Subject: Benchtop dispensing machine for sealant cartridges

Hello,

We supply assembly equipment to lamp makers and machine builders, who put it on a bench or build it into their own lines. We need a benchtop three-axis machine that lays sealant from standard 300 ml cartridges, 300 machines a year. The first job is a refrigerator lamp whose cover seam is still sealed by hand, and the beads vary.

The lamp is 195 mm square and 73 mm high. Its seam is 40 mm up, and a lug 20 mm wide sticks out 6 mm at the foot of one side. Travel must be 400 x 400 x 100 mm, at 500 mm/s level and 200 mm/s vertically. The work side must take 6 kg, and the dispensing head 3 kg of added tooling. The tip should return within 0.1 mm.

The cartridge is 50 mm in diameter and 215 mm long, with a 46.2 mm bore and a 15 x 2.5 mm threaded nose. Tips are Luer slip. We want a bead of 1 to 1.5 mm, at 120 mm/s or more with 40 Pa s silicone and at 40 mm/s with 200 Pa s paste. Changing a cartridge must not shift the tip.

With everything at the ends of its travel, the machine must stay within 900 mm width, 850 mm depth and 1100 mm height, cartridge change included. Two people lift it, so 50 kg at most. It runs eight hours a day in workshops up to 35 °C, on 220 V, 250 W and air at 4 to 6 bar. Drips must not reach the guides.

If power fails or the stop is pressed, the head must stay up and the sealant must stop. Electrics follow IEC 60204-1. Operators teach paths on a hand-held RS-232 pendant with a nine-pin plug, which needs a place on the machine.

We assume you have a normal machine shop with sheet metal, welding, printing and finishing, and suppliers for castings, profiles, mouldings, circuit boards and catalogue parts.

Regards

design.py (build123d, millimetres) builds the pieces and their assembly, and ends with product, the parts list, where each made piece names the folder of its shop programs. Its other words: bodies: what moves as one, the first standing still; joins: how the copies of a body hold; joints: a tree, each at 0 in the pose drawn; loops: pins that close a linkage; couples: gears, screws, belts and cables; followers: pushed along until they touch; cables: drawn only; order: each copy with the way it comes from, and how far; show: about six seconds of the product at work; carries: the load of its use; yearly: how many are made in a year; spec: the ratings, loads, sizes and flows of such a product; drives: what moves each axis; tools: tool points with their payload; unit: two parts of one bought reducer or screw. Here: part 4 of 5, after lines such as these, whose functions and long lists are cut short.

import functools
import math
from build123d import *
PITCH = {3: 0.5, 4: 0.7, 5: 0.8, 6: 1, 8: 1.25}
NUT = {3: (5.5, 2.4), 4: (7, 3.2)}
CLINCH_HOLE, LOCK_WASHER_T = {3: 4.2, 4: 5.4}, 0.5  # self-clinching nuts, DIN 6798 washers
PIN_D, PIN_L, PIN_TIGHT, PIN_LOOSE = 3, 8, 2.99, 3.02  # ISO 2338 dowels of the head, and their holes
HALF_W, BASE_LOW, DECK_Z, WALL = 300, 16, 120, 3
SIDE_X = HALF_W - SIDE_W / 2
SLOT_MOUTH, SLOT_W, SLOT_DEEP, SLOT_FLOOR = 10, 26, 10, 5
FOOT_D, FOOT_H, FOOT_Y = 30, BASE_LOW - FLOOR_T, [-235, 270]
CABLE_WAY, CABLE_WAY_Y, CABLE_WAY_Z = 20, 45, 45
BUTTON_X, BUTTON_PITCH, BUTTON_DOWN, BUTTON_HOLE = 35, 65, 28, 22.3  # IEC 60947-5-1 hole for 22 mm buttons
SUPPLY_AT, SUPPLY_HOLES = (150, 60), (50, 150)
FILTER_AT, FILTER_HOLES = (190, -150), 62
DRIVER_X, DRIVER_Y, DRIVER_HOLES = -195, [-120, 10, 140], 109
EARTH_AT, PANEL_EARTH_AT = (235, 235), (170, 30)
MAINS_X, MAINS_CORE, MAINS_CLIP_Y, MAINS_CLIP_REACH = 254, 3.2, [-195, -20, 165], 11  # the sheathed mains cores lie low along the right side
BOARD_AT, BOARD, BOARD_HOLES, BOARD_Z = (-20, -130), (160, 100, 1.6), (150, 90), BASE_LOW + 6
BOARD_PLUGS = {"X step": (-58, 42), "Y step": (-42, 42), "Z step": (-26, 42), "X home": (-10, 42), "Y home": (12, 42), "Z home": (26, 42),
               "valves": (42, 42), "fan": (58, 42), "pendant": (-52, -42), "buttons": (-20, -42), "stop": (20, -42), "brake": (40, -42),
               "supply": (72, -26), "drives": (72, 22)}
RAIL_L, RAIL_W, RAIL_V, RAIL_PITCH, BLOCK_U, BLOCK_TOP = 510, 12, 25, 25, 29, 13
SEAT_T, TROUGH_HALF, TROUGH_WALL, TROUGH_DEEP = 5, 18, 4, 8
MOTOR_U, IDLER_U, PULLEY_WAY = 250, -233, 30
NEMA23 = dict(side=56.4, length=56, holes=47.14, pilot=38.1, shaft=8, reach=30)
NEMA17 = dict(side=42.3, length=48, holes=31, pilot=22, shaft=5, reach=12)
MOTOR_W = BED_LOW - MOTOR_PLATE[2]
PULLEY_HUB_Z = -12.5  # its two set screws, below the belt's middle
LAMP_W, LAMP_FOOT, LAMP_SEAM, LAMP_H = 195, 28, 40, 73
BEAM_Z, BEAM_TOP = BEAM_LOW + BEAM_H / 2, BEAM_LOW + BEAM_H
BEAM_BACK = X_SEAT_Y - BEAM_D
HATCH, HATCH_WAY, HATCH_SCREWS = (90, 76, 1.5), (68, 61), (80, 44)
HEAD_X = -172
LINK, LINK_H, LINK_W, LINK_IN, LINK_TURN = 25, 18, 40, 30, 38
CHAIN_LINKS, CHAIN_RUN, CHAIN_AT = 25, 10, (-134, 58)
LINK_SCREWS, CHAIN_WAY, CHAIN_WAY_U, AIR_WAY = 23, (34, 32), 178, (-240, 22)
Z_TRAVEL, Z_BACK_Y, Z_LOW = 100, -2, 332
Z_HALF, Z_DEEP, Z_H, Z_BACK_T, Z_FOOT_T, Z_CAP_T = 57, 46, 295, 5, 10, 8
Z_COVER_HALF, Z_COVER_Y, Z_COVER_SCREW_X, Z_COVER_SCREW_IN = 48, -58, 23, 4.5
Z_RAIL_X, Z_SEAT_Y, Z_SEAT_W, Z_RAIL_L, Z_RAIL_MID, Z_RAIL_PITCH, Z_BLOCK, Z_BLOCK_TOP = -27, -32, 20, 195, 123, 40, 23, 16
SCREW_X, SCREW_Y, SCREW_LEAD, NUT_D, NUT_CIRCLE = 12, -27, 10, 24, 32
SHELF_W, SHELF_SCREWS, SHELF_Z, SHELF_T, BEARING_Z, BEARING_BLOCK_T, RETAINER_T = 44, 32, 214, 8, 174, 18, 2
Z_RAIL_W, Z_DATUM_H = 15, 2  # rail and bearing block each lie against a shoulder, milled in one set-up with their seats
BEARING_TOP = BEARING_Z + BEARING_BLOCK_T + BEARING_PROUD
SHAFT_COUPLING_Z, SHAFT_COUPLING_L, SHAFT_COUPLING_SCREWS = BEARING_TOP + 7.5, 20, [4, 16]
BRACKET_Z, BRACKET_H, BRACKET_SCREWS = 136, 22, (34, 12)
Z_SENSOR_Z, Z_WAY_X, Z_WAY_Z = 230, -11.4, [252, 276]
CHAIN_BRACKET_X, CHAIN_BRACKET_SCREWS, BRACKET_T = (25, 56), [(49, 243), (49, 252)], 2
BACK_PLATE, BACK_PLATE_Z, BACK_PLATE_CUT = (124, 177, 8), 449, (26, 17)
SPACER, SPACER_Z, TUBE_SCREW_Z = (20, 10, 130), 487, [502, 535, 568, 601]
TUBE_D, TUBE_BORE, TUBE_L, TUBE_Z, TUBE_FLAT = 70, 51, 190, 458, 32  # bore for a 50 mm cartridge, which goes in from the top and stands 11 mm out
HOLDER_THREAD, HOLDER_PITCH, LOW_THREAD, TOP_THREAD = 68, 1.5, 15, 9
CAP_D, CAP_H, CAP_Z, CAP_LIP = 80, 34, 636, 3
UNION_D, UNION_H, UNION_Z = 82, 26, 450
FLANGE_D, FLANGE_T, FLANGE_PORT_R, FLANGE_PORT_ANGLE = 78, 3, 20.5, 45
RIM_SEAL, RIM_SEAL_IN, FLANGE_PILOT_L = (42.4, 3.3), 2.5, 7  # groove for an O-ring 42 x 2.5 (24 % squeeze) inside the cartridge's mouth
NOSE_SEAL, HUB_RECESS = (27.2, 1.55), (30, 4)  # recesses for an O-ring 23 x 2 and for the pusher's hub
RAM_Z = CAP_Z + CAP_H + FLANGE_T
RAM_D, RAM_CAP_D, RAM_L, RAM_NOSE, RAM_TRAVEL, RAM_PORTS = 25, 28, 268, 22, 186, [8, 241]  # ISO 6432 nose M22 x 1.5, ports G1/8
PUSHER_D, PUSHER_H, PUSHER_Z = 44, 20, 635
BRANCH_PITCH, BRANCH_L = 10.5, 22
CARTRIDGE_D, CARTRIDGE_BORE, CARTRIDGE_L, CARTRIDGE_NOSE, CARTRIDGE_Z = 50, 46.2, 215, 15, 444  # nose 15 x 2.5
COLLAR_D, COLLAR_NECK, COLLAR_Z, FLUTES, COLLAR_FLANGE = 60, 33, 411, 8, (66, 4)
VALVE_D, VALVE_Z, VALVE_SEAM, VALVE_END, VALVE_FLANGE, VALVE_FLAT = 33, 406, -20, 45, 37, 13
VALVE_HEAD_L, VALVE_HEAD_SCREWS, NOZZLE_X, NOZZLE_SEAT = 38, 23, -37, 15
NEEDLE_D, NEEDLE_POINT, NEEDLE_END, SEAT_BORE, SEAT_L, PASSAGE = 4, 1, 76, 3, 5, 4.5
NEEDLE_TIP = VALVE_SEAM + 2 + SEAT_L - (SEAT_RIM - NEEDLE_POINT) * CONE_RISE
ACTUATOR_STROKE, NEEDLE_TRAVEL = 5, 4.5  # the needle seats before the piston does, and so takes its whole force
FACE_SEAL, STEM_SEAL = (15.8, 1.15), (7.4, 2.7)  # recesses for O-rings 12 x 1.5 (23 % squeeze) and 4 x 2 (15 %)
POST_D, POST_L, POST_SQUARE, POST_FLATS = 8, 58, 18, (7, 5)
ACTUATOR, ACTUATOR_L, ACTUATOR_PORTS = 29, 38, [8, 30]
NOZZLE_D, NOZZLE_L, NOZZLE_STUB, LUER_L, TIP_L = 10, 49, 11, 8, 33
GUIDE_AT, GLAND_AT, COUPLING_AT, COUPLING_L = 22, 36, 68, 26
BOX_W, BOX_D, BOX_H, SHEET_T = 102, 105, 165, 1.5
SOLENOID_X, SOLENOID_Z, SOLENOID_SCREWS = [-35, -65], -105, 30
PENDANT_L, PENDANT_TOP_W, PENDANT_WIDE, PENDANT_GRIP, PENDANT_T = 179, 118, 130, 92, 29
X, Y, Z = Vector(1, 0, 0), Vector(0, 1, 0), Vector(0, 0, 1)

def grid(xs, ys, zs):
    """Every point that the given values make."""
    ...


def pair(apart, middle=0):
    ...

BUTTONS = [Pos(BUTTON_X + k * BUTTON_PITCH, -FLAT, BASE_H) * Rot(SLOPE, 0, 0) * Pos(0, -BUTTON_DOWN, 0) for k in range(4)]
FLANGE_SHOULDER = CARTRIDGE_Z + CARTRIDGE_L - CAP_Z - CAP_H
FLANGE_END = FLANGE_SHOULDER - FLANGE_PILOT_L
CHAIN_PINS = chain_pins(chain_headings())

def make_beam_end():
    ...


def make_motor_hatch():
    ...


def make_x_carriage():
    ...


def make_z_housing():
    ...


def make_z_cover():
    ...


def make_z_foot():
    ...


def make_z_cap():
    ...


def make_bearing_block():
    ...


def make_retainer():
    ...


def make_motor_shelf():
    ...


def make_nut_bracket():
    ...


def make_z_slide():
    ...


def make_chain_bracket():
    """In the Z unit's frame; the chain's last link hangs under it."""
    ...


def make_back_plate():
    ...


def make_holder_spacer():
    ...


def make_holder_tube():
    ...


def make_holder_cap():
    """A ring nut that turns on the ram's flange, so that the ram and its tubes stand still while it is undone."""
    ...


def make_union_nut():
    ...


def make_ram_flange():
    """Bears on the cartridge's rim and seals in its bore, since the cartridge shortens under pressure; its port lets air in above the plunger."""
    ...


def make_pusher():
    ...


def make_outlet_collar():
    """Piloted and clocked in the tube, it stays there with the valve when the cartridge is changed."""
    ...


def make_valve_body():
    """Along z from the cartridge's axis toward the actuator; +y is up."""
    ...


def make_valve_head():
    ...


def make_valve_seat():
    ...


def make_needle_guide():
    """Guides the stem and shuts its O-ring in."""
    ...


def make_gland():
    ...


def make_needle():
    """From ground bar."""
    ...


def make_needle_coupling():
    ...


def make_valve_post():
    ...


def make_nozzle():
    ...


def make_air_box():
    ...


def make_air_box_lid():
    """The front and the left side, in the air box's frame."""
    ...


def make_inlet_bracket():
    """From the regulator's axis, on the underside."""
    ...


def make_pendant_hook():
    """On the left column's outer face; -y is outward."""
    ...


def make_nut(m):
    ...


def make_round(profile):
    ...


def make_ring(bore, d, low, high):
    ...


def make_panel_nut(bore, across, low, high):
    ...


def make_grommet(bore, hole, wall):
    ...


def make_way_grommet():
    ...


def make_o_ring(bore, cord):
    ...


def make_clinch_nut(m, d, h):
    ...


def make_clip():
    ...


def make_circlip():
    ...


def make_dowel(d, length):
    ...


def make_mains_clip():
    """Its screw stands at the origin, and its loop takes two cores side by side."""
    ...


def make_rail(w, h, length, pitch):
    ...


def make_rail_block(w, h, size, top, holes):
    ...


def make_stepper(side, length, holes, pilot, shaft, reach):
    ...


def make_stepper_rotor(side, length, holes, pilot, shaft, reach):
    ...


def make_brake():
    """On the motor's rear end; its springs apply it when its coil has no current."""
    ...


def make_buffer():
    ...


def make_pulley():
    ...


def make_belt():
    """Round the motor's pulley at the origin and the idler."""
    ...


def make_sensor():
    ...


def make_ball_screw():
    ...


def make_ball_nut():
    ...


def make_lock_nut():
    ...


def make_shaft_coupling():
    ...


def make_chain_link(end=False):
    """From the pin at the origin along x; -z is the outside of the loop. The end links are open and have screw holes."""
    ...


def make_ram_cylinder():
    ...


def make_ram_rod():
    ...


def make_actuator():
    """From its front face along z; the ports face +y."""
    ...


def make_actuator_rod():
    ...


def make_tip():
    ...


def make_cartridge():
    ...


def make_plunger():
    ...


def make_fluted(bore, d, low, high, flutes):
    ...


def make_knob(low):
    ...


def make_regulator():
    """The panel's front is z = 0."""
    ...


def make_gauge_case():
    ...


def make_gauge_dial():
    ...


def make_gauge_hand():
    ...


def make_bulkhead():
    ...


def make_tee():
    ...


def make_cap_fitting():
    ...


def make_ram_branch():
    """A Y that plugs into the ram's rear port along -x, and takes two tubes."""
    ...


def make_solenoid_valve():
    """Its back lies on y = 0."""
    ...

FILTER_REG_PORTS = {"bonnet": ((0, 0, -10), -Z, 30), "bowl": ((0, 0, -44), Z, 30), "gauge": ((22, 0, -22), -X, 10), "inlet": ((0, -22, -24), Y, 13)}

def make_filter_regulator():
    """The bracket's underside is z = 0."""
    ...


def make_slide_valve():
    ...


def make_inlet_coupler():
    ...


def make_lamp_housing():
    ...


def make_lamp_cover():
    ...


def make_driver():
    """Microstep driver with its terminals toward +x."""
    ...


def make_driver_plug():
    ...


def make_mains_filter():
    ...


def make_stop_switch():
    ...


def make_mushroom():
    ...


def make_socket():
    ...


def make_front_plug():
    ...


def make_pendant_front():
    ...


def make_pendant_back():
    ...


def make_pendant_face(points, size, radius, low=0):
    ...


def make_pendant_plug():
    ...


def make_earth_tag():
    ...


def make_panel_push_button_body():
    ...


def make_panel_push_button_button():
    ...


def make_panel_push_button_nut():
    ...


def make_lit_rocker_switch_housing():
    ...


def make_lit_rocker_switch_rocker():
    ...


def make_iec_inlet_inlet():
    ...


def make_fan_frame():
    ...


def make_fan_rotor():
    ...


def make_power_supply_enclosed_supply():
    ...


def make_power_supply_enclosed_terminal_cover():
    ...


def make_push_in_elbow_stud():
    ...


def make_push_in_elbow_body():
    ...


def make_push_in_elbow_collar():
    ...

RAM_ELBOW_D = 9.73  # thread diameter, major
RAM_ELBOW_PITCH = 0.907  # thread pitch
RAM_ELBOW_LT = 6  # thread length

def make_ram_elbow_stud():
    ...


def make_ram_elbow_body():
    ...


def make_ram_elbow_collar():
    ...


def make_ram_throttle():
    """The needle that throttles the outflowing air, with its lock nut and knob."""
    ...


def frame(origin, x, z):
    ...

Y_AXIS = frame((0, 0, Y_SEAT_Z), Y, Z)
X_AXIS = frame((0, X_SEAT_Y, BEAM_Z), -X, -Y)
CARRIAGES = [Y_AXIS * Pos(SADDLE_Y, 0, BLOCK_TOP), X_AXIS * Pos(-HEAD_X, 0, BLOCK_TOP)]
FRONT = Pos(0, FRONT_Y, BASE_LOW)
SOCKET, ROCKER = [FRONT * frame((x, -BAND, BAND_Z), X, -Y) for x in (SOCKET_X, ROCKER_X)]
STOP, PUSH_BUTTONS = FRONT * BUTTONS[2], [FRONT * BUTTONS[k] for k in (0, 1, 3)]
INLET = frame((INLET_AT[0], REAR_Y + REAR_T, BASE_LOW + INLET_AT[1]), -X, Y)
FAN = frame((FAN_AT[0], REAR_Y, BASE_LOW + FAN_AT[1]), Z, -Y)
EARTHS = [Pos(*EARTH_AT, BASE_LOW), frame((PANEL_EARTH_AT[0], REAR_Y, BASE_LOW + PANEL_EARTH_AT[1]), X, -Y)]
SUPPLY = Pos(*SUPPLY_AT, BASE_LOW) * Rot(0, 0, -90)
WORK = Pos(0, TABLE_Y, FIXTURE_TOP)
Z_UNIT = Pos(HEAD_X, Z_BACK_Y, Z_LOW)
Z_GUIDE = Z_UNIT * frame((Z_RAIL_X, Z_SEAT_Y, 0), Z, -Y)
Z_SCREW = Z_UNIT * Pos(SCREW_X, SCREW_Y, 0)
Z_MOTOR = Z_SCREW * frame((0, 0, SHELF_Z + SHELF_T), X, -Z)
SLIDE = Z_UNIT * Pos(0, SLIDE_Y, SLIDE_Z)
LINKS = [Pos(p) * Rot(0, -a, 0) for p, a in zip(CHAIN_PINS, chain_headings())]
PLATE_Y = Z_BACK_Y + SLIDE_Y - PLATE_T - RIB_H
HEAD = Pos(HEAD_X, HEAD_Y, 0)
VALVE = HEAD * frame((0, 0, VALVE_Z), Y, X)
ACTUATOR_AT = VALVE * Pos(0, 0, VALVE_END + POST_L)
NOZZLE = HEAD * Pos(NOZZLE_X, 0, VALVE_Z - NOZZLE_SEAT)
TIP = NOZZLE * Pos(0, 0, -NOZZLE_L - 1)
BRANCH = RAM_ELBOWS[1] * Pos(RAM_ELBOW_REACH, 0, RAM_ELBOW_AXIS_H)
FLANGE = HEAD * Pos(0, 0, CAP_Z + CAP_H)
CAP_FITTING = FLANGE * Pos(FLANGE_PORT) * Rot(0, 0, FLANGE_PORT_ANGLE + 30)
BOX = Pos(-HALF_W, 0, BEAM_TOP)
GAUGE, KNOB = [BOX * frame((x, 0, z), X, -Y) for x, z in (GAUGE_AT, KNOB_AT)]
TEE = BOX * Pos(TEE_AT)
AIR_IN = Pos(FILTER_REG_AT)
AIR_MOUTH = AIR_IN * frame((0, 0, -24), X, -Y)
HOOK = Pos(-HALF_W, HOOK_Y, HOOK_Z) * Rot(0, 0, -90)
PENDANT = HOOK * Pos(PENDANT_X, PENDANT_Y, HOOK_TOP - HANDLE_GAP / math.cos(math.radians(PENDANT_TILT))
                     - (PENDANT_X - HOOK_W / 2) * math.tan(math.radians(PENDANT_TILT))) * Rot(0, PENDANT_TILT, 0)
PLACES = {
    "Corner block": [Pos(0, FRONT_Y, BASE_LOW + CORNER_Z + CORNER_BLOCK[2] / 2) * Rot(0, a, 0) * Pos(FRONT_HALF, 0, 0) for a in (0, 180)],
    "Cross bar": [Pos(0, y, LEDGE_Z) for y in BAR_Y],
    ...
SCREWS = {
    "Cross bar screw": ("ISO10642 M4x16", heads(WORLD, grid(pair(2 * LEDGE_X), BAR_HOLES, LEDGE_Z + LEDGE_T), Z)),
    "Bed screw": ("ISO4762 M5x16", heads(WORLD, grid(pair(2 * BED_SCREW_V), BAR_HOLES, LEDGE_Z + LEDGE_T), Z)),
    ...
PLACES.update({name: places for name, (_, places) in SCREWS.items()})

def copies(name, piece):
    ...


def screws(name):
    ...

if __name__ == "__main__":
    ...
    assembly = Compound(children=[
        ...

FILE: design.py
        *copies("Beam end", make_beam_end()),  # Beam end
        X_AXIS * Pos(MOTOR_U, 0, BEAM_BACK - HATCH[2]) * make_motor_hatch(),  # Motor hatch-1

        CARRIAGES[1] * make_x_carriage(),  # X carriage-1
        Z_UNIT * make_z_housing(),  # Z housing-1
        Z_UNIT * Pos(0, Z_COVER_Y, 0) * Rot(0, 0, 180) * make_z_cover(),  # Z cover-1
        Z_UNIT * make_z_foot(),  # Z foot-1
        Z_UNIT * Pos(0, 0, Z_H - Z_CAP_T) * make_z_cap(),  # Z cap-1
        Z_SCREW * Pos(0, 0, BEARING_Z) * make_bearing_block(),  # Bearing block-1
        Z_SCREW * Pos(0, 0, BEARING_TOP) * make_retainer(),  # Retainer-1
        Z_SCREW * Pos(0, 0, SHELF_Z) * make_motor_shelf(),  # Motor shelf-1
        Z_SCREW * Pos(0, 0, BRACKET_Z) * make_nut_bracket(),  # Nut bracket-1
        SLIDE * make_z_slide(),  # Z slide-1
        Z_UNIT * make_chain_bracket(),  # Chain bracket-1
        Pos(HEAD_X, PLATE_Y, BACK_PLATE_Z) * make_back_plate(),  # Back plate-1
        HEAD * Pos(0, TUBE_FLAT, SPACER_Z) * make_holder_spacer(),  # Holder spacer-1
        HEAD * Pos(0, 0, TUBE_Z) * make_holder_tube(),  # Holder tube-1
        HEAD * Pos(0, 0, CAP_Z) * make_holder_cap(),  # Holder cap-1
        HEAD * Pos(0, 0, UNION_Z) * make_union_nut(),  # Union nut-1
        FLANGE * make_ram_flange(),  # Ram flange-1
        HEAD * Pos(0, 0, PUSHER_Z) * make_pusher(),  # Pusher-1
        HEAD * Pos(0, 0, COLLAR_Z) * make_outlet_collar(),  # Outlet collar-1
        VALVE * make_valve_body(),  # Valve body-1
        VALVE * Pos(0, 0, VALVE_SEAM) * make_valve_head(),  # Valve head-1
        VALVE * Pos(0, 0, VALVE_SEAM + 2) * make_valve_seat(),  # Valve seat-1
        VALVE * Pos(0, 0, GUIDE_AT) * make_needle_guide(),  # Needle guide-1
        VALVE * Pos(0, 0, GLAND_AT) * make_gland(),  # Gland-1
        VALVE * Pos(0, 0, NEEDLE_TIP) * make_needle(),  # Needle-1
        VALVE * Pos(0, 0, COUPLING_AT) * make_needle_coupling(),  # Needle coupling-1
        *copies("Valve post", make_valve_post()),  # Valve post
        NOZZLE * make_nozzle(),  # Nozzle-1
        BOX * make_air_box(),  # Air box-1
        BOX * make_air_box_lid(),  # Air box lid-1
        AIR_IN * make_inlet_bracket(),  # Inlet bracket-1
        HOOK * make_pendant_hook(),  # Pendant hook-1
        *copies("Rail", make_rail(RAIL_W, 8, RAIL_L, RAIL_PITCH)),  # Rail
        *copies("Rail block", make_rail_block(RAIL_W, 8, (34.7, 27, 21.7), BLOCK_TOP, (15, 20))),  # Rail block
        Z_GUIDE * Pos(Z_RAIL_MID, 0, 0) * make_rail(Z_RAIL_W, 10, Z_RAIL_L, Z_RAIL_PITCH),  # Z rail-1
        *copies("Z rail block", make_rail_block(Z_RAIL_W, 10, (42.1, 32, 26.7), Z_BLOCK_TOP, (20, 25))),  # Z rail block
        *copies("Belt motor", make_stepper(**NEMA23)),  # Belt motor
        *copies("Belt motor rotor", make_stepper_rotor(**NEMA23)),  # Belt motor rotor
        Z_MOTOR * make_stepper(**NEMA17),  # Z motor-1
        Z_MOTOR * make_stepper_rotor(**NEMA17),  # Z motor rotor-1
        Z_MOTOR * Pos(0, 0, -NEMA17["length"]) * make_brake(),  # Z brake-1
        *copies("Pulley", make_pulley()),  # Pulley
        *copies("Belt", make_belt()),  # Belt
        *copies("Idler bearing inner", make_ring(5, 6.9, 0, 5)),  # Idler bearing inner
        *copies("Idler bearing outer", make_round([(7, 0), (11, 0), (11, 4), (12.5, 4), (12.5, 5), (7, 5)])),  # Idler bearing outer
        *copies("Idler spacer", make_ring(5.1, 6.8, -2, 2)),  # Idler spacer
        *copies("Idler clip", make_clip()),  # Idler clip
        Z_SCREW * make_ball_screw(),  # Ball screw-1
        Z_SCREW * Pos(0, 0, BRACKET_Z) * make_ball_nut(),  # Ball nut-1
        Z_SCREW * Pos(0, 0, BEARING_TOP) * make_lock_nut(),  # Lock nut-1
        *copies("Fixed bearing inner", make_ring(8, 12.5, 0, 7)),  # Fixed bearing inner
        *copies("Fixed bearing outer", make_ring(12.6, 22, 0, 7)),  # Fixed bearing outer
        Z_SCREW * Pos(0, 0, Z_FOOT_T - 6) * make_ring(6, 10.2, 0, 6),  # Lower bearing inner-1
        Z_SCREW * Pos(0, 0, Z_FOOT_T - 6) * make_ring(10.3, 19, 0, 6),  # Lower bearing outer-1
        Z_SCREW * Pos(0, 0, SHAFT_COUPLING_Z) * make_shaft_coupling(),  # Shaft coupling-1
        *copies("Home sensor", make_sensor()),  # Home sensor
        *copies("Buffer", make_buffer()),  # Buffer
        LINKS[0] * make_chain_link(end=True),  # Chain foot-1
        *copies("Chain link", make_chain_link()),  # Chain link
        LINKS[-1] * make_chain_link(end=True),  # Chain head-1
        *copies("Foot", make_round([(0, -FOOT_H), (FOOT_D - 4, -FOOT_H), (FOOT_D, 2 - FOOT_H), (FOOT_D, 0), (6, 0), (6, 12), (0, 12)])),  # Foot
        HEAD * Pos(0, 0, RAM_Z) * make_ram_cylinder(),  # Ram cylinder-1
        HEAD * Pos(0, 0, RAM_Z) * make_ram_rod(),  # Ram rod-1
        HEAD * Pos(0, 0, PUSHER_Z + PUSHER_H) * make_panel_nut(8, 13, 0, 4),  # Pusher nut-1
        ACTUATOR_AT * make_actuator(),  # Actuator-1
        ACTUATOR_AT * Pos(0, 0, ACTUATOR_STROKE - NEEDLE_TRAVEL) * make_actuator_rod(),  # Actuator rod-1
        VALVE * Pos(0, 0, COUPLING_AT - NUT[4][1]) * make_nut(4),  # Needle nut-1
        TIP * make_tip(),  # Tip-1
        HEAD * Pos(0, 0, CARTRIDGE_Z) * make_cartridge(),  # Cartridge-1
        HEAD * Pos(0, 0, PUSHER_Z) * make_plunger(),  # Cartridge plunger-1
        *copies("Elbow stud", make_push_in_elbow_stud()),  # Elbow stud
        *copies("Elbow body", make_push_in_elbow_body()),  # Elbow body
        *copies("Elbow collar", make_push_in_elbow_collar()),  # Elbow collar
        *copies("Ram elbow stud", make_ram_elbow_stud()),  # Ram elbow stud
        *copies("Ram elbow body", make_ram_elbow_body()),  # Ram elbow body
        *copies("Ram elbow collar", make_ram_elbow_collar()),  # Ram elbow collar
        *copies("Ram throttle", make_ram_throttle()),  # Ram throttle
        BRANCH * make_ram_branch(),  # Ram branch-1
        CAP_FITTING * make_cap_fitting(),  # Cap fitting-1
        CAP_FITTING * make_ring(4, 8.5, 12, 14),  # Cap fitting collar-1
        FLANGE * Pos(0, 0, -CAP_LIP) * make_circlip(),  # Cap circlip-1
        FLANGE * Pos(0, 0, FLANGE_SHOULDER - RIM_SEAL_IN - RIM_SEAL[1] / 2) * make_o_ring(42, 2.5),  # Rim gasket-1
        FLANGE * Pos(0, 0, FLANGE_T - NOSE_SEAL[1] / 2) * make_o_ring(23, 2),  # Nose O-ring-1
        *copies("Face O-ring", make_o_ring(12, 1.5)),  # Face O-ring
        VALVE * Pos(0, 0, VALVE_SEAM + 2 + SEAT_L / 2) * make_o_ring(9.5, 1.5),  # Seat O-ring-1
        VALVE * Pos(0, 0, GUIDE_AT - STEM_SEAL[1] / 2) * make_o_ring(4, 2),  # Stem O-ring-1
        NOZZLE * Pos(0, 0, 1) * make_o_ring(6.5, 1.5),  # Nozzle O-ring-1
        HEAD * Pos(0, 0, CARTRIDGE_Z - 0.75) * make_o_ring(15, 2),  # Cartridge O-ring-1
        TEE * make_tee(),  # Air tee-1
        KNOB * make_regulator(),  # Regulator-1
        KNOB * make_knob(12 - SHEET_T),  # Regulator knob-1
        KNOB * make_fluted(30, 38, 0, 7, 12),  # Regulator ring-1
        GAUGE * make_gauge_case(),  # Gauge-1
        GAUGE * make_gauge_dial(),  # Gauge dial-1
        GAUGE * make_gauge_hand(),  # Gauge hand-1
        GAUGE * make_ring(0, 42, 5, 6.5),  # Gauge glass-1
        GAUGE * make_fluted(42, 50, -SHEET_T - 5, -SHEET_T, 8),  # Gauge nut-1
        *copies("Bulkhead", make_bulkhead()),  # Bulkhead
        *copies("Bulkhead collar", make_ring(4, 11, 9, 12)),  # Bulkhead collar
        *copies("Bulkhead nut", make_panel_nut(12, 15, -SHEET_T - 4, -SHEET_T)),  # Bulkhead nut
        *copies("Solenoid valve", make_solenoid_valve()),  # Solenoid valve
        AIR_IN * make_filter_regulator(),  # Inlet regulator-1
        AIR_IN * make_round([(0, -15), (30, -15), (30, -10), (46, -10), (44, 0), (30, 0), (30, 12), (20, 12), (20, 30), (0, 30)]),  # Inlet bonnet-1
        AIR_IN * make_knob(12),  # Inlet knob-1
        AIR_IN * make_round([(30, -38), (30, -44), (26, -72), (10, -84), (7, -94), (0, -94), (0, -82), (21, -71), (25, -38)]),  # Inlet bowl-1
        AIR_IN * frame((0, 0, -22), Y, X) * make_round([(0, 16), (10, 16), (10, 22), (12, 22), (12, 30), (30, 30), (36, 33), (36, 50), (32, 50), (32, 47), (0, 47)]),  # Inlet gauge-1
        AIR_IN * frame((0, 0, -22), Y, X) * make_ring(0, 32, 47, 48),  # Inlet gauge dial-1
        AIR_MOUTH * make_slide_valve(),  # Inlet slide valve-1
        AIR_MOUTH * make_inlet_coupler(),  # Inlet coupler-1
        AIR_IN * make_fluted(30, 40, BRACKET_T, BRACKET_T + 8, 12),  # Inlet ring-1
        SUPPLY * make_power_supply_enclosed_supply(),  # Power supply-1
        SUPPLY * make_power_supply_enclosed_terminal_cover(),  # Terminal cover-1
        Pos(*FILTER_AT, BASE_LOW) * make_mains_filter(),  # Mains filter-1
        *copies("Driver", make_driver()),  # Driver
        *copies("Driver plug", make_driver_plug()),  # Driver plug
        INLET * make_iec_inlet_inlet(),  # Mains inlet-1
        FAN * make_fan_frame(),  # Fan-1
        FAN * make_fan_rotor(),  # Fan rotor-1
        ROCKER * make_lit_rocker_switch_housing(),  # Rocker switch-1
        ROCKER * make_lit_rocker_switch_rocker(),  # Rocker-1
        *copies("Button body", make_panel_push_button_body()),  # Button body
        *copies("Button", make_panel_push_button_button()),  # Button
        *copies("Button nut", make_panel_push_button_nut()),  # Button nut
        FRONT * BUTTONS[3] * make_ring(17.4, 21, 2.2, 2.6),  # Start ring-1
        STOP * make_stop_switch(),  # Stop switch-1
        STOP * make_mushroom(),  # Stop mushroom-1
        STOP * make_panel_nut(22, 25, -WALL - 4, -WALL),  # Stop nut-1
        STOP * make_ring(BUTTON_HOLE, 50, 0, 1),  # Stop disc-1
        SOCKET * make_socket(),  # Pendant socket-1
        SOCKET * make_front_plug(),  # Front plug-1
        PENDANT * make_pendant_front(),  # Pendant front-1
        PENDANT * make_pendant_back(),  # Pendant back-1
        PENDANT * make_pendant_face([(0, -37)], (74, 44), 1, -1.5),  # Pendant screen-1
        PENDANT * make_pendant_face([(0, -74)], (24, 9.6), 2),  # Wide key-1
        *copies("White key", make_pendant_face([(0, 0)], (15, 9.6), 2)),  # White key
        *copies("Dark key", make_pendant_face([(0, 0)], (15, 9.6), 2)),  # Dark key
        *copies("Blue key", make_pendant_face([(0, 0)], (15, 9.6), 2)),  # Blue key
        *copies("Orange key", make_pendant_face([(0, 0)], (15, 9.6), 2)),  # Orange key
        PENDANT * Pos(0, -PENDANT_T / 2, -PENDANT_L) * make_pendant_plug(),  # Pendant plug-1
        WORK * make_lamp_housing(),  # Lamp housing-1
        WORK * Pos(0, 0, LAMP_SEAM - 4) * make_lamp_cover(),  # Lamp cover-1
        *copies("Table dowel", make_dowel(6, 12)),  # Table dowel
        *copies("Head dowel", make_dowel(PIN_D, PIN_L)),  # Head dowel
        *copies("Deck stud", make_ring(0, 3, 0, 12)),  # Deck stud
        *copies("Deck nut", make_nut(3)),  # Deck nut
        *copies("Board standoff", make_ring(3, 4.2, 0, 8)),  # Board standoff
        *copies("Fan nut", make_nut(4)),  # Fan nut
        *copies("Earth nut", make_nut(4)),  # Earth nut
        *copies("Socket nut", make_nut(3)),  # Socket nut
        *copies("Side grommet", make_grommet(16.5, CABLE_WAY, WALL)),  # Side grommet
        X_AXIS * frame((*AIR_WAY, BEAM_BACK), X, -Z) * make_grommet(6.2, 8.5, WALL),  # Hose grommet-1
        *copies("Column grommet", make_grommet(16.5, CABLE_WAY, SLOT_DEEP + SLOT_FLOOR)),  # Column grommet
        *copies("Beam grommet", make_grommet(16.5, CABLE_WAY, WALL)),  # Beam grommet
        *copies("Sensor grommet", make_grommet(3.6, 5.5, SEAT_T)),  # Sensor grommet
        *copies("Z grommet", make_round([(9.6, 1.5), (15, 1.5), (15, 0), (11.2, 0), (11.2, -Z_BACK_T), (9.6, -Z_BACK_T)])),  # Z grommet
        *copies("Way grommet", make_way_grommet()),  # Way grommet
        *copies("Column spacer", make_ring(6.2, 9.5, 0, SLOT_DEEP)),  # Column spacer
        *copies("Floor nut", make_clinch_nut(4, 7.9, 2)),  # Floor nut
        *copies("Lid nut", make_clinch_nut(3, 6.3, 1.5)),  # Lid nut
        *copies("Chain nut", make_nut(3)),  # Chain nut
        *copies("Earth washer", make_ring(4.3, 8, 0, LOCK_WASHER_T)),  # Earth washer
        *copies("Deck washer", make_ring(3.2, 6, 0, LOCK_WASHER_T)),  # Deck washer
        *copies("Earth tag", make_earth_tag()),  # Earth tag
        *copies("Mains clip", make_mains_clip()),  # Mains clip
        *screws("Cross bar screw"),  # Cross bar screw
        *screws("Bed screw"),  # Bed screw
        *screws("Corner screw"),  # Corner screw
        *screws("Trim screw"),  # Trim screw
        *screws("Rear screw"),  # Rear screw
        *screws("Floor screw"),  # Floor screw
        *screws("Front foot screw"),  # Front foot screw
        *screws("Supply screw"),  # Supply screw
        *screws("Driver screw"),  # Driver screw
        *screws("Filter screw"),  # Filter screw
        *screws("Clip screw"),  # Clip screw
        *screws("Earth stud"),  # Earth stud
        *screws("Board screw"),  # Board screw
        *screws("Fan screw"),  # Fan screw
        *screws("Socket screw"),  # Socket screw
        *screws("Column foot screw"),  # Column foot screw
        *screws("Column top screw"),  # Column top screw
        *screws("Rail screw"),  # Rail screw
        *screws("Block screw"),  # Block screw
        *screws("Jaw screw"),  # Jaw screw
        *screws("Motor screw"),  # Motor screw
        *screws("Motor plate screw"),  # Motor plate screw
        *screws("Pulley set screw"),  # Pulley set screw
        *screws("Tensioner screw"),  # Tensioner screw
        *screws("Sensor screw"),  # Sensor screw
        *screws("Flag screw"),  # Flag screw
        *screws("Y end screw"),  # Y end screw
        *screws("Y cover screw"),  # Y cover screw
        *screws("Cheek screw"),  # Cheek screw
        *screws("Table screw"),  # Table screw
        *screws("Fixture screw"),  # Fixture screw
        *screws("Locator screw"),  # Locator screw
        *screws("Beam end screw"),  # Beam end screw
        *screws("Cover block screw"),  # Cover block screw
        *screws("Beam cover screw"),  # Beam cover screw
        *screws("Hatch screw"),  # Hatch screw
        *screws("Z housing screw"),  # Z housing screw
        *screws("Z rail screw"),  # Z rail screw
        *screws("Z block screw"),  # Z block screw
        *screws("Bearing block screw"),  # Bearing block screw
        *screws("Shelf screw"),  # Shelf screw
        *screws("Z motor screw"),  # Z motor screw
        *screws("Retainer screw"),  # Retainer screw
        *screws("Coupling set screw"),  # Coupling set screw
        *screws("Ball nut screw"),  # Ball nut screw
        *screws("Nut bracket screw"),  # Nut bracket screw
        *screws("Z end screw"),  # Z end screw
        *screws("Z cover screw"),  # Z cover screw
        *screws("Chain bracket screw"),  # Chain bracket screw
        *screws("Chain screw"),  # Chain screw
        *screws("Chain head screw"),  # Chain head screw
        *screws("Head screw"),  # Head screw
        *screws("Holder screw"),  # Holder screw
        *screws("Valve screw"),  # Valve screw
        *screws("Valve head screw"),  # Valve head screw
        *screws("Actuator screw"),  # Actuator screw
        *screws("Air box screw"),  # Air box screw
        *screws("Lid screw"),  # Lid screw
        *screws("Solenoid screw"),  # Solenoid screw
        *screws("Inlet bracket screw"),  # Inlet bracket screw
        *screws("Hook screw"),  # Hook screw
    ])


# ================================================================ pieces
def male(d, start, end, pitch=None):
    return {"male": True, "d": d, "pitch": pitch or PITCH[d], "from": list(start), "to": list(end)}


def female(d, start, end, pitch=None):
    return {**male(d, start, end, pitch), "male": False}


def tapped(m, points, depth):
    return [female(m, p, Vector(p) + depth) for p in points]


def made(folder, material, finish, *threads):
    return {"folder": folder, "material": material, "finish": finish, **({"threads": threads} if threads else {})}


def bought(name, material, finish, grams, *threads, **more):
    return {"bought": name, "material": material, "finish": finish, "grams": grams, **({"threads": threads} if threads else {}), **more}


PROFILE, ALU, ALU_SHEET, STEEL, STAINLESS = "aluminium 6063-T6", "aluminium 6061-T6", "aluminium 5052-H32", "steel DC01", "stainless steel 303"
BRACKET_STEEL = "mild steel S235"
PALE, WHITE, SILVER, BRIGHT = "#ccd4d0 paint", "#e2e3e2 paint", "anodised aluminium", "stainless steel"
GOLD, BLUE, NAVY = "#c8962d anodised aluminium", "#0f4cb8 anodised aluminium", "#122c80 anodised aluminium"
GUIDE_12 = "profile rail and carriage miniature 12, standard, 510 long, 2.84 kN"
GUIDE_15 = "profile rail and carriage miniature 15, standard, 195 long, 4.61 kN"
STEPPER_23 = "stepper motor NEMA 23, 56 x 56, D shaft 8 x 30, 1.2 N m, 2.8 A, plug-in lead"
STEPPER_17 = "stepper motor NEMA 17, 42 x 48, D shaft 5 x 12, 0.55 N m, 1.7 A, plug-in lead, with power-off brake 0.3 N m, 24 V 5 W"
BALL_SCREW = "ball screw and nut 12 x 10, thread 165 long, C7"
CHAIN = "drag chain 13 x 30, pitch 25, bend radius 38, with end links and their strain-relief combs"
RAM = "round air cylinder, bore 20, stroke 200, ports G1/8, 188 N at 6 bar"
VALVE_DRIVE = "compact air cylinder 16 x 5, inside thread M4"
SEALANT = "300 ml cartridge of neutral silicone sealant"
ELBOW = "push-in elbow M5, 4 mm tube, swivelling, 10 bar"
RAM_ELBOW = "push-in elbow G1/8 with meter-out throttle, 4 mm tube, swivelling, 10 bar"
STRAIGHT = "straight push-in fitting M5, 4 mm tube, 10 bar"
BULKHEAD = "push-in bulkhead union M12 x 1, 4 mm tube"
REGULATOR = "panel air regulator 0.5 to 8 bar with push-in ports"
PANEL_GAUGE = "panel pressure gauge 50 mm, 0 to 10 bar"
AIR_SET = "filter regulator G1/4 with gauge, slide valve and coupler, 10 bar"
POWER = "enclosed power supply 24 V 200 W, 8.8 A, 215 x 115 x 30"
DRIVER = "microstep driver 20 to 50 V, 4.2 A peak, with plug-in terminals"
COOLING = "axial fan 60 x 60 x 25, 24 V, 38 m3/h"
MAINS_SWITCH = "lit rocker switch 32 x 25, cut-out 30.2 x 22.2, 2-pole, 16 A, 230 V"
PUSH_BUTTON = "panel push button 22 mm, momentary, flush, 5 A"
STOP_BUTTON = "emergency stop button 22 mm, low 40 mm head, twist release, 1 NC"
TEACH = "teach pendant with colour screen and membrane keypad, RS-232, 24 V"
BLACK_SCREWS = ["Beam cover screw", "Z cover screw", "Head screw", "Fixture screw", "Locator screw", "Y end screw", "Y cover screw"]
PIECES = {
    "Right side": made("right_side", PROFILE, PALE),
    "Left side": made("left_side", PROFILE, PALE),
    "Front": made("front", PROFILE, PALE),
    "Right trim": made("right_trim", ALU, GOLD),
    "Left trim": made("left_trim", ALU, GOLD),
    "Corner block": made("corner_block", ALU, SILVER),
    "Cross bar": made("cross_bar", ALU, SILVER),
    "Deck": made("deck", STEEL, WHITE),
    "Floor": made("floor", "galvanised steel DX51D", "zinc steel"),
    "Rear panel": made("rear_panel", ALU_SHEET, PALE),
    "Controller board": made("controller_board", "FR4", "green plastic"),
    "Motor plate": made("motor_plate", ALU, SILVER),
    "Tensioner": made("tensioner", ALU, SILVER, female(5, (0, 0, 0), (0, 0, -6))),
    "Idler pin": made("idler_pin", "free-cutting steel 11SMnPb30", "blackened steel", male(5, (0, 0, -1.6), (0, 0, -6))),
    "Idler": made("idler", ALU, "aluminium"),
    "Toothed jaw": made("toothed_jaw", ALU, SILVER),
    "Backing jaw": made("backing_jaw", ALU, SILVER),
    "Flag": made("flag", STEEL, "zinc steel"),
    "Y bed": made("y_bed", PROFILE, SILVER),
    "Y cover": made("y_cover", PROFILE, PALE),
    "Y end plate": made("y_end_plate", ALU, SILVER),
    "Saddle": made("saddle", ALU, SILVER),
    "Cheek": made("cheek", ALU, SILVER),
    "Table": made("table", ALU, GOLD),
    "Fixture": made("fixture", ALU, GOLD),
    "End locator": made("end_locator", ALU, GOLD),
    "Side locator": made("side_locator", ALU, GOLD),
    "Column": made("column", PROFILE, PALE),
    "Beam": made("beam", PROFILE, PALE),
    "Beam cover": made("beam_cover", PROFILE, PALE),
    "Cover block": made("cover_block", ALU, PALE),
    "Beam end": made("beam_end", ALU_SHEET, PALE),
    "Motor hatch": made("motor_hatch", STEEL, PALE),
    "X carriage": made("x_carriage", ALU, SILVER),
    "Z housing": made("z_housing", PROFILE, PALE),
    "Z cover": made("z_cover", PROFILE, PALE),
    "Z foot": made("z_foot", ALU, SILVER),
    "Z cap": made("z_cap", ALU, SILVER),
    "Bearing block": made("bearing_block", ALU, "aluminium"),
    "Retainer": made("retainer", STEEL, "zinc steel"),
    "Motor shelf": made("motor_shelf", ALU, SILVER),
    "Nut bracket": made("nut_bracket", ALU, SILVER),
    "Z slide": made("z_slide", ALU, SILVER),
    "Chain bracket": made("chain_bracket", BRACKET_STEEL, PALE),
    "Back plate": made("back_plate", ALU, NAVY),
    "Holder spacer": made("holder_spacer", ALU, NAVY),
    "Holder tube": made("holder_tube", ALU, BLUE, *[male(HOLDER_THREAD, (0, 0, a), (0, 0, b), HOLDER_PITCH) for a, b in ((0, LOW_THREAD), (TUBE_L - TOP_THREAD, TUBE_L))]),
    "Holder cap": made("holder_cap", ALU, BLUE, female(HOLDER_THREAD, (0, 0, 0), (0, 0, TOP_THREAD + 3), HOLDER_PITCH)),
    "Union nut": made("union_nut", ALU, BLUE, female(HOLDER_THREAD, (0, 0, UNION_H), (0, 0, 9), HOLDER_PITCH)),
    "Ram flange": made("ram_flange", ALU, SILVER, female(RAM_NOSE, (0, 0, FLANGE_T - NOSE_SEAL[1]), (0, 0, FLANGE_END + HUB_RECESS[1]), 1.5)),
    "Pusher": made("pusher", "acetal (POM)", "white plastic", female(8, (0, 0, PUSHER_H), (0, 0, 0))),
    "Outlet collar": made("outlet_collar", STAINLESS, BRIGHT, female(CARTRIDGE_NOSE, *[(0, 0, CARTRIDGE_Z - COLLAR_Z - z) for z in (1.5, 16)], 2.5)),
    "Valve body": made("valve_body", ALU, NAVY, female(10, (0, 0, VALVE_END), (0, 0, VALVE_END - 11), 1),
                       *tapped(4, grid(pair(POST_SQUARE), pair(POST_SQUARE), VALVE_END), Z * -8)),
    "Valve head": made("valve_head", ALU, NAVY, female(8, (0, 2.2 - NOZZLE_SEAT, NOZZLE_X - VALVE_SEAM), (0, NOZZLE_STUB + 1.5 - NOZZLE_SEAT, NOZZLE_X - VALVE_SEAM), 1)),
    "Valve seat": made("valve_seat", STAINLESS, BRIGHT),
    "Needle guide": made("needle_guide", "acetal (POM)", "white plastic"),
    "Gland": made("gland", "brass C360", "nickel", male(10, (0, 0, 0), (0, 0, 9), 1)),
    "Needle": made("needle", STAINLESS, BRIGHT, male(4, (0, 0, NEEDLE_END - NEEDLE_TIP - 14), (0, 0, NEEDLE_END - NEEDLE_TIP))),
    "Needle coupling": made("needle_coupling", STAINLESS, BRIGHT, female(4, (0, 0, 0), (0, 0, 10)), male(4, (0, 0, COUPLING_L + 1.2), (0, 0, COUPLING_L + 7))),
    "Valve post": made("valve_post", ALU, NAVY, male(4, (0, 0, -1.2), (0, 0, -7))),
    "Nozzle": made("nozzle", STAINLESS, BRIGHT, male(8, (0, 0, 2), (0, 0, NOZZLE_STUB), 1)),
    "Air box": made("air_box", STEEL, PALE),
    "Air box lid": made("air_box_lid", STEEL, PALE),
    "Inlet bracket": made("inlet_bracket", BRACKET_STEEL, "black paint"),
    "Pendant hook": made("pendant_hook", BRACKET_STEEL, PALE),
    "Rail": bought(GUIDE_12, "bearing steel", "ground steel", 330),
    "Rail block": bought(GUIDE_12, "bearing steel", "ground steel", 34, *tapped(3, grid(pair(15), pair(20), BLOCK_TOP), Z * -4)),
    "Z rail": bought(GUIDE_15, "bearing steel", "ground steel", 205),
    "Z rail block": bought(GUIDE_15, "bearing steel", "ground steel", 59, *tapped(3, grid(pair(20), pair(25), Z_BLOCK_TOP), Z * -4)),
    "Belt motor": bought(STEPPER_23, "laminated steel", "black paint", 550),
    "Belt motor rotor": bought(STEPPER_23, "steel", "ground steel", 150),
    "Z motor": bought(STEPPER_17, "laminated steel", "black paint", 280, *tapped(3, grid(pair(NEMA17["holes"]), pair(NEMA17["holes"]), 0), Z * -4.5)),
    "Z motor rotor": bought(STEPPER_17, "steel", "ground steel", 90),
    "Z brake": bought(STEPPER_17, "steel", "blackened steel", 110),
    "Pulley": bought("timing pulley HTD 3M, 20 teeth, 15 mm belt, bore 8", "aluminium", "aluminium", 14, *[female(4, way * 8 + Z * PULLEY_HUB_Z, way * 3.5 + Z * PULLEY_HUB_Z) for way in (X, Y)]),
    "Belt": bought("timing belt round-tooth 3 mm, 15 wide, endless, 1026 long, 342 teeth", "rubber", "black rubber", 38, flexible=True),
    "Idler bearing inner": bought("flanged ball bearing F685ZZ 5 x 11 x 5", "bearing steel", "ground steel", 0.7),
    "Idler bearing outer": bought("flanged ball bearing F685ZZ 5 x 11 x 5", "bearing steel", "ground steel", 1.5),
    "Idler spacer": bought("steel spacer sleeve 5.1 x 6.8 x 4", "steel", "bright steel", 0.5),
    "Idler clip": {"bought": "DIN6799 4"},
    "Ball screw": bought(BALL_SCREW, "bearing steel", "bright steel", 160, male(12, (0, 0, Z_FOOT_T + 1.5), (0, 0, BEARING_Z), SCREW_LEAD),
                       male(8, (0, 0, BEARING_TOP - 1), (0, 0, BEARING_TOP + 7.2), 1)),
    "Ball nut": bought(BALL_SCREW, "bearing steel", "grey steel", 137, female(12, (0, 0, -10), (0, 0, 30), SCREW_LEAD)),
    "Lock nut": bought("bearing lock nut M8 x 1 with collar", "steel", "blackened steel", 5, female(8, (0, 0, 0), (0, 0, 7), 1)),
    "Fixed bearing inner": {"bought": "BEARING 608"},
    "Fixed bearing outer": {"bought": "BEARING 608"},
    "Lower bearing inner": {"bought": "BEARING 626"},
    "Lower bearing outer": {"bought": "BEARING 626"},
    "Shaft coupling": bought("beam coupling 19 x 20, bores 5 and 6", "aluminium", "aluminium", 12, *tapped(3, grid(0, -9.5, SHAFT_COUPLING_SCREWS), Y * 7.5)),
    "Home sensor": bought("slotted optical sensor 24 V, NPN, 5 mm slot, with lead and plug", "PBT", "black plastic", 5),
    "Buffer": bought("polyurethane stop buffer 15 x 15, 80 Shore A, 150 N/mm, with steel end plates and stud M4 x 6", "rubber", "black rubber", 7, male(4, (0, 0, 0), (0, 0, -6))),
    "Chain foot": bought(CHAIN, "PA6", "black plastic", 7),
    "Chain link": bought(CHAIN, "PA6", "black plastic", 8),
    "Chain head": bought(CHAIN, "PA6", "black plastic", 7),
    "Foot": bought("rubber machine foot 30 x 14 with stud M6 x 12", "rubber", "black rubber", 22, male(6, (0, 0, 0), (0, 0, 12))),
    "Ram cylinder": bought(RAM, "aluminium", "chrome", 204, male(RAM_NOSE, (0, 0, 0), (0, 0, -12), 1.5), *[female(RAM_ELBOW_D, (0, 12, z), (0, 5, z), RAM_ELBOW_PITCH) for z in RAM_PORTS]),
    "Ram rod": bought(RAM, "stainless steel", "chrome", 115, male(8, (0, 0, -13), (0, 0, -34))),
    "Pusher nut": {"bought": "ISO4035 M8"},
    "Actuator": bought(VALVE_DRIVE, "aluminium", "aluminium", 70, *tapped(5, grid(0, ACTUATOR / 2, ACTUATOR_PORTS), Y * -5)),
    "Actuator rod": bought(VALVE_DRIVE, "stainless steel", BRIGHT, 14, female(4, (0, 0, -9.5), (0, 0, -0.5))),
    "Needle nut": {"bought": "ISO4032 M4"},
    "Tip": bought("tapered dispensing tip, Luer slip, 14 gauge", "PP", "#dfe6c8 plastic", 0.5),
    "Cartridge": bought(SEALANT, "HDPE", "white plastic", 350, male(CARTRIDGE_NOSE, (0, 0, 0), (0, 0, -15), 2.5)),
    "Cartridge plunger": bought(SEALANT, "HDPE", "white plastic", 7),
    "Elbow stud": bought(ELBOW, "brass", "nickel", 2.5, male(5, (0, 0, 0), (0, 0, -4))),
    "Elbow body": bought(ELBOW, "PBT", "black plastic", 2.6),
    "Elbow collar": bought(ELBOW, "POM", "blue plastic", 0.14),
    "Ram elbow stud": bought(RAM_ELBOW, "brass", "nickel", 9.4, male(RAM_ELBOW_D, (0, 0, 0), (0, 0, -RAM_ELBOW_LT), RAM_ELBOW_PITCH)),
    "Ram elbow body": bought(RAM_ELBOW, "PBT", "black plastic", 2.6),
    "Ram elbow collar": bought(RAM_ELBOW, "POM", "blue plastic", 0.14),
    "Ram throttle": bought(RAM_ELBOW, "brass", "nickel", 2.5),
    "Ram branch": bought("plug-in Y fitting, stem 4, two 4 mm tubes, 10 bar", "PBT", "black plastic", 4),
    "Cap fitting": bought(STRAIGHT, "brass", "brass", 5, male(5, (0, 0, 0), (0, 0, -4))),
    "Cap fitting collar": bought(STRAIGHT, "POM", "blue plastic", 0.14),
    "Cap circlip": bought("external circlip DIN 471, 52 x 2", "spring steel", "blackened steel", 11, flexible=True),
    "Rim gasket": {"bought": "ORING 42x2.5"},
    "Nose O-ring": {"bought": "ORING 23x2"},
    "Face O-ring": {"bought": "ORING 12x1.5"},
    "Seat O-ring": {"bought": "ORING 9.5x1.5"},
    "Stem O-ring": {"bought": "ORING 4x2"},
    "Nozzle O-ring": {"bought": "ORING 6.5x1.5"},
    "Cartridge O-ring": {"bought": "ORING 15x2"},
    "Air tee": bought("push-in reducing tee for tubes 6, 4 and 6 mm", "PBT", "black plastic", 7),
    "Regulator": bought(REGULATOR, "aluminium", "black paint", 110, male(30, (0, 0, 0), (0, 0, 10), 1.5)),
    "Regulator knob": bought(REGULATOR, "POM", "black plastic", 12),
    "Regulator ring": bought("panel ring nut M30 x 1.5, red", "POM", "#8c1c2c plastic", 3, female(30, (0, 0, 0), (0, 0, 7), 1.5)),
    "Gauge": bought(PANEL_GAUGE, "steel", "chrome", 60, male(42, (0, 0, 0), (0, 0, -22), 1)),
    "Gauge dial": bought(PANEL_GAUGE, "aluminium", "white paint", 3),
    "Gauge hand": bought(PANEL_GAUGE, "aluminium", "black paint", 0.2),
    "Gauge glass": bought(PANEL_GAUGE, "PC", "clear", 2.5),
    "Gauge nut": bought("panel ring nut M42 x 1", "POM", "black plastic", 4, female(42, (0, 0, -SHEET_T), (0, 0, -SHEET_T - 5), 1)),
    "Bulkhead": bought(BULKHEAD, "brass", "brass", 16, male(12, (0, 0, 0), (0, 0, -16), 1)),
    "Bulkhead collar": bought(BULKHEAD, "POM", "blue plastic", 0.3),
    "Bulkhead nut": bought("bulkhead nut M12 x 1", "brass", "brass", 3, female(12, (0, 0, -SHEET_T), (0, 0, -SHEET_T - 4), 1)),
    "Solenoid valve": bought("5/2 pneumatic solenoid valve 24 V 2.5 W with 4 mm push-in ports", "aluminium", "aluminium", 110, *tapped(3, grid(0, 0, pair(SOLENOID_SCREWS)), Y * -8)),
    "Inlet regulator": bought(AIR_SET, "aluminium", "aluminium", 150, *[female(d, at, way * 6 + at, 1) for at, way, d in FILTER_REG_PORTS.values()]),
    "Inlet bonnet": bought(AIR_SET, "POM", "black plastic", 20, male(30, (0, 0, -10), (0, 0, -15), 1), male(30, (0, 0, 0), (0, 0, 12), 1.5)),
    "Inlet knob": bought(AIR_SET, "POM", "black plastic", 12),
    "Inlet bowl": bought(AIR_SET, "PC", "clear", 12, male(30, (0, 0, -44), (0, 0, -38), 1)),
    "Inlet gauge": bought(AIR_SET, "steel", "black paint", 45, male(10, (0, 0, 22), (0, 0, 16), 1)),
    "Inlet gauge dial": bought(AIR_SET, "aluminium", "white paint", 2),
    "Inlet slide valve": bought(AIR_SET, "aluminium", "#1f6fc0 paint", 30, male(13, (0, 0, 22), (0, 0, 16), 1), female(13, (0, 0, 44), (0, 0, 38), 1)),
    "Inlet coupler": bought(AIR_SET, "steel", "chrome", 35, male(13, (0, 0, 44), (0, 0, 38), 1)),

    "Inlet ring": bought("panel ring nut M30 x 1.5, black", "POM", "black plastic", 5, female(30, (0, 0, BRACKET_T), (0, 0, BRACKET_T + 8), 1.5)),
    "Power supply": bought(POWER, "aluminium", "aluminium", 660, *tapped(4, grid(pair(SUPPLY_HOLES[1]), pair(SUPPLY_HOLES[0]), 0), Z * 4)),
    "Terminal cover": bought(POWER, "PC", "clear", 2.6),
    "Mains filter": bought("mains filter 250 V 6 A, two-wire, potted", "PBT", "grey plastic", 70),
    "Driver": bought(DRIVER, "aluminium", "black paint", 260),
    "Driver plug": bought(DRIVER, "PA6", "green plastic", 9),
    "Mains inlet": bought("IEC appliance inlet C14, 10 A, with fuse, snap-in, 3 mm panel", "PA6", "black plastic", 17),
    "Fan": bought(COOLING, "PBT", "black plastic", 38),
    "Fan rotor": bought(COOLING, "PBT", "dark grey plastic", 26),
    "Rocker switch": bought(MAINS_SWITCH, "PA66", "black plastic", 12),
    "Rocker": bought(MAINS_SWITCH, "PC", "red plastic", 4),
    "Button body": bought(PUSH_BUTTON, "stainless steel 304", BRIGHT, 28.8, male(22, (0, 0, 0), (0, 0, -16), 1)),
    "Button": bought(PUSH_BUTTON, "stainless steel 304", BRIGHT, 4.8),
    "Button nut": bought(PUSH_BUTTON, "nickel brass", "nickel", 5, female(22, (0, 0, -2), (0, 0, -5), 1)),
    "Start ring": bought("self-adhesive marker ring 21 x 17.4, blue", "PC", "blue plastic", 0.1),
    "Stop switch": bought(STOP_BUTTON, "PA6", "black plastic", 28, male(22, (0, 0, 0), (0, 0, -14), 1)),
    "Stop mushroom": bought(STOP_BUTTON, "PA6", "#c8323c plastic", 12),
    "Stop nut": bought(STOP_BUTTON, "PA6", "grey plastic", 1, female(22, (0, 0, -WALL), (0, 0, -WALL - 4), 1)),
    "Stop disc": bought("yellow backing disc 50 mm for a 22 mm button", "PC", "yellow plastic", 2),
    "Pendant socket": bought("D-sub 9 panel socket", "steel", "nickel", 7),
    "Front plug": bought("D-sub 9 plug, angled, on the pendant lead", "PVC", "#173c96 plastic", 18),
    "Pendant front": bought(TEACH, "ABS", "#1e2424 plastic", 230),
    "Pendant back": bought(TEACH, "ABS", "#c8642d plastic", 130),
    "Pendant screen": bought(TEACH, "glass", "#b4d2fa plastic", 8),
    "Wide key": bought(TEACH, "PET", "#c4d6d6 plastic", 0.2),
    "White key": bought(TEACH, "PET", "#c4d6d6 plastic", 0.15),
    "Dark key": bought(TEACH, "PET", "#4a4c44 plastic", 0.15),
    "Blue key": bought(TEACH, "PET", "#2f9ad0 plastic", 0.15),
    "Orange key": bought(TEACH, "PET", "#c8643c plastic", 0.15),
    "Pendant plug": bought(TEACH, "PVC", "#173c96 plastic", 18),
    "Lamp housing": bought("workpiece: housing of a refrigerator light", "ABS", "white plastic", 210, prop=True),
    "Lamp cover": bought("workpiece: clear cover of a refrigerator light", "PC", "clear", 120, prop=True),
    "Table dowel": {"bought": "ISO2338 6x12"},
    "Head dowel": {"bought": "ISO2338 3x8"},
    "Deck stud": {"bought": "STUD M3x12"},
    "Deck nut": {"bought": "ISO4032 M3"},
    "Board standoff": {"bought": "STANDOFF M3x8"},
    "Fan nut": {"bought": "ISO4032 M4"},
    "Earth nut": {"bought": "ISO4032 M4"},
    "Socket nut": {"bought": "ISO4032 M3"},
    "Side grommet": bought("rubber grommet for a 20 mm hole", "rubber", "black rubber", 1),
    "Hose grommet": bought("rubber grommet for an 8.5 mm hole", "rubber", "black rubber", 0.3),
    "Column grommet": bought("rubber sleeve grommet for a 20 mm hole, 15 long", "rubber", "black rubber", 2),
    "Beam grommet": bought("rubber grommet for a 20 mm hole", "rubber", "black rubber", 1),
    "Sensor grommet": bought("rubber grommet for a 5.5 mm hole", "rubber", "black rubber", 0.15),
    "Z grommet": bought("ribbed push-in rubber grommet for an 11 mm hole", "rubber", "black rubber", 0.4),
    "Way grommet": bought("oblong rubber grommet for a 12 x 22 opening", "rubber", "black rubber", 0.8),
    "Column spacer": bought("steel spacer sleeve 6.2 x 9.5 x 10", "steel", "zinc steel", 3.2),
    "Floor nut": {"bought": "CLINCH M4"},
    "Lid nut": {"bought": "CLINCH M3"},
    "Chain nut": {"bought": "ISO4032 M3"},
    "Earth washer": bought("serrated lock washer DIN 6798 A 4.3", "spring steel", "zinc steel", 0.15),
    "Deck washer": bought("serrated lock washer DIN 6798 A 3.2", "spring steel", "zinc steel", 0.08),
    "Earth tag": bought("earth ring tag M4, double", "copper", "tin", 1),
    "Mains clip": bought("nylon P-clip for flat cable 6.8 x 3.6, hole 4.3", "PA66", "white plastic", 0.6),
    **{name: {"bought": size, "finish": "blackened steel" if name in BLACK_SCREWS else "zinc steel"} for name, (size, _) in SCREWS.items()},
}


def each(*names, share=(0, 1)):
    """The names of all copies of these pieces, or of the k-th of n equal shares of them."""
    found = []
    for name in names:
        if name not in PIECES:
            found.append(name)
            continue
        count = len(PLACES.get(name, [0])) // share[1]
        found += [f"{name}-{share[0] * count + k + 1}" for k in range(count)]
    return found


def point(place, *p):
    return (place * Pos(*p)).position


# ================================================================ cables and tubes
ROLLING = range(CHAIN_RUN - 1, CHAIN_LINKS - 2)  # the links that pass through the loop


def link_body(k):
    return "frame" if k < ROLLING[0] else f"link {k}" if k in ROLLING else "carriage"


def cable(d, finish, *route):
    """A cable through corner points, each rounded to 3.4 diameters. A body's name holds for the points after it."""
    body, corners = "frame", []
    for item in route:
        if isinstance(item, str):
            body = item
        else:
            corners.append((body, Vector(item)))
    legs = [b[1] - a[1] for a, b in zip(corners, corners[1:])]
    through = [[*corners[0], legs[0].normalized()]]
    for k, ((body, p), before, after) in enumerate(zip(corners[1:], legs, legs[1:])):
        room = min(before.length * (0.98 if k == 0 else 0.49), after.length * (0.98 if k == len(legs) - 2 else 0.49))
        back = min(3.4 * d * math.tan(math.radians(before.get_angle(after)) / 2) + 0.5, room)
        through += [[body, p - before.normalized() * back, before.normalized()], [body, p + after.normalized() * back, after.normalized()]]
    through.append([*corners[-1], legs[-1].normalized()])
    return {"d": d, "finish": finish, "through": [[b, [round(v, 2) for v in p], [round(v, 3) for v in way]] for b, p, way in through]}


def from_board(plug, height, along=0, across=0):
    x, y = BOARD_AT[0] + BOARD_PLUGS[plug][0] + along, BOARD_AT[1] + BOARD_PLUGS[plug][1] + across
    return [(x, y, BOARD_Z + BOARD[2]), (x, y, height)]


def from_driver(k, y, lead):
    return [(DRIVER_X + 38 + x, DRIVER_Y[k] + y, BASE_LOW + 14) for x in (0, lead)]


def up_column(side, y, top, aside=0):
    x, z = side * (SIDE_X - aside), BASE_LOW + CABLE_WAY_Z + aside
    return [(side * 215, y, z), (x, y, z), (x, y, top)]


def along_chain(y, inward=0):
    return [item for k in (0, *ROLLING, CHAIN_LINKS - 1) for item in (link_body(k), point(LINKS[k], LINK / 2, y - CHAIN_AT[1], inward))]


def out_of(place, p, way, lead):
    return [point(place, *p), point(place, Vector(p) + way * lead)]


def into(place, p, way, lead):
    return out_of(place, p, way, lead)[::-1]


def supply_terminal(k, lead=25):
    return into(SUPPLY, (101, 9.5 * k - 49.75, 19), X, lead)


def valve_port(valve, port, lead):
    return out_of(PLACES["Solenoid valve"][valve], (0, -34, 14 * port), -Y, lead)


def branch_port(side, lead):
    return out_of(BRANCH, (BRANCH_L, side * BRANCH_PITCH / 2, 0), X, lead)


def mains_run(side):
    return [(MAINS_X + side * MAINS_CORE / 2, y, BASE_LOW + MAINS_CORE / 2 + 1.2) for y in (MAINS_CLIP_Y[-1] + 20, MAINS_CLIP_Y[0] - 12)]


CHAIN_LOW, CHAIN_HIGH, RISE_X = CHAIN_PINS[0][2], CHAIN_PINS[-1][2], -CHAIN_WAY_U - 6
LEAD_X, LEAD_Z, BRAKE_LEAD_Z = HEAD_X + Z_WAY_X - 1, *[Z_LOW + z for z in Z_WAY_Z]
# Mains, 220 V 1.2 A: inlet with a slow 4 A fuse, two-pole rocker, filter, supply. Each mains core is sheathed over its insulation; they lie in clips on the floor,
# 20 mm or more under the low-voltage wires. The earth goes from the inlet to its stud and on to the rear panel and the supply, where a link earths the 0 V.
# The rear panel is masked bare round its stud; serrated washers bond it and the decks; the floor's screws bond sides and front by their bare threads.
# 24 V 8.8 A from the supply to the controller and its 7.5 A fuse: logic (5 V 0.5 A converter), fan 0.1 A, three sensors 0.05 A, pendant 0.15 A.
# 24 V through the stop button's closed contact: both relay coils, the Z brake (0.2 A), ram and needle solenoids (0.1 A each), and the enable of the step pulses.
# Switched 24 V through two 10 A relays in series: X and Y drivers (2.8 A a phase, 2 A drawn), Z driver (1.7 A a phase, 1 A drawn). The first relay charges the
# drivers through 10 ohm (2.4 A), the second then bridges it. The controller closes them only after Reset, and only if it has seen the switched rail fall.
# The brake holds 0.3 N m; head and 3 kg of payload, 68 N, turn the screw with 0.11 N m. It is released only while the Z driver is live.
# Each driver has a step cable, a power cable and a motor cable; each home sensor, each button and the brake has a cable to its plug. There are no encoders.
CABLES = [
    *[cable(MAINS_CORE, colour, *out_of(INLET, (x, 3, -31), -Z, 25), *mains_run(side), *[point(ROCKER, 10, over, -back) for back in (75, 50)], *into(ROCKER, (10, z, -25), -Z, 10))
      for colour, x, side, z, over in (("brown plastic", -7, 1, 5.5, 6.5), ("blue plastic", 7, -1, -5.5, 1.5))],
    *[cable(MAINS_CORE, colour, *out_of(ROCKER, (0, z, -25), -Z, 10), *[point(ROCKER, 0, over, -back) for back in (50, 75)], *into(Pos(*FILTER_AT, BASE_LOW), (x, -34, 20), -Y, 25))
      for colour, x, z, over in (("brown plastic", 13, 5.5, 6.5), ("blue plastic", -13, -5.5, 1.5))],
    *[cable(MAINS_CORE, colour, *out_of(Pos(*FILTER_AT, BASE_LOW), (x, 34, 20), Y, 18), *supply_terminal(k, 20)) for colour, x, k in (("brown plastic", 13, 8), ("blue plastic", -13, 7))],
    cable(2.5, "green and yellow plastic", *out_of(INLET, (0, 7, -31), -Z, 12), (EARTH_AT[0], 258, 45), *into(Pos(*EARTH_AT, BASE_LOW), (0, 11, 5), Y, 12)),
    cable(2.5, "green and yellow plastic", *out_of(Pos(*EARTH_AT, BASE_LOW), (0, -11, 5), -Y, 30), (222, -85, 22), (157, -85, 24), *supply_terminal(6, 20)),
    cable(2.5, "green and yellow plastic", point(EARTHS[0], 0, 11, 5), (215, 262, 26), (PANEL_EARTH_AT[0], 275, 26), point(EARTHS[1], 0, -11, 5)),
    cable(2.5, "green and yellow plastic", *supply_terminal(6, 16)[::-1], *supply_terminal(4, 16)),
    *[cable(2.5, colour, *from_board("supply", 50, across=y), (90, -156 + y, 50), *supply_terminal(k, 35)) for colour, y, k in (("red plastic", -2.5, 1), ("black plastic", 2.5, 3))],
    *[cable(4, "red plastic", *from_board("drives", 56 + 5 * k), (0, DRIVER_Y[k] + 18, 56 + 5 * k), (-100, DRIVER_Y[k] + 18, 56 + 5 * k), *from_driver(k, 18, 25)[::-1]) for k in range(3)],
    *[cable(3.5, "grey plastic", *from_board(plug, 46), (-95, DRIVER_Y[k] - 28, 46), *from_driver(k, -28, 25)[::-1]) for k, plug in enumerate(("X step", "Y step", "Z step"))],
    cable(5, "black rubber", *from_driver(0, 33, 20), (-120, -60, 78), (60, 50.5, 78), *up_column(1, 50.5, 419), (150, 50.5, 419), (-100, 94, BEAM_Z), point(X_AXIS, MOTOR_U - 29, 0, MOTOR_W - 49)),
    cable(5, "black rubber", *from_driver(1, 33, 60), (0, 120, 56), point(Y_AXIS, MOTOR_U - 29, 0, MOTOR_W - 49)),
    cable(4.5, "black rubber", *from_driver(2, 33, 30), (-60, 130, 84), (60, 45, 84), *up_column(1, 45, 419), (100, 45, 419), (RISE_X, 50, 440), (RISE_X, 50, CHAIN_LOW), *along_chain(50),
          (LEAD_X, 50, CHAIN_HIGH), (LEAD_X, 10, LEAD_Z + 1.8), (LEAD_X, -18, LEAD_Z + 1.8), point(Z_MOTOR, -23, 0, -41)),
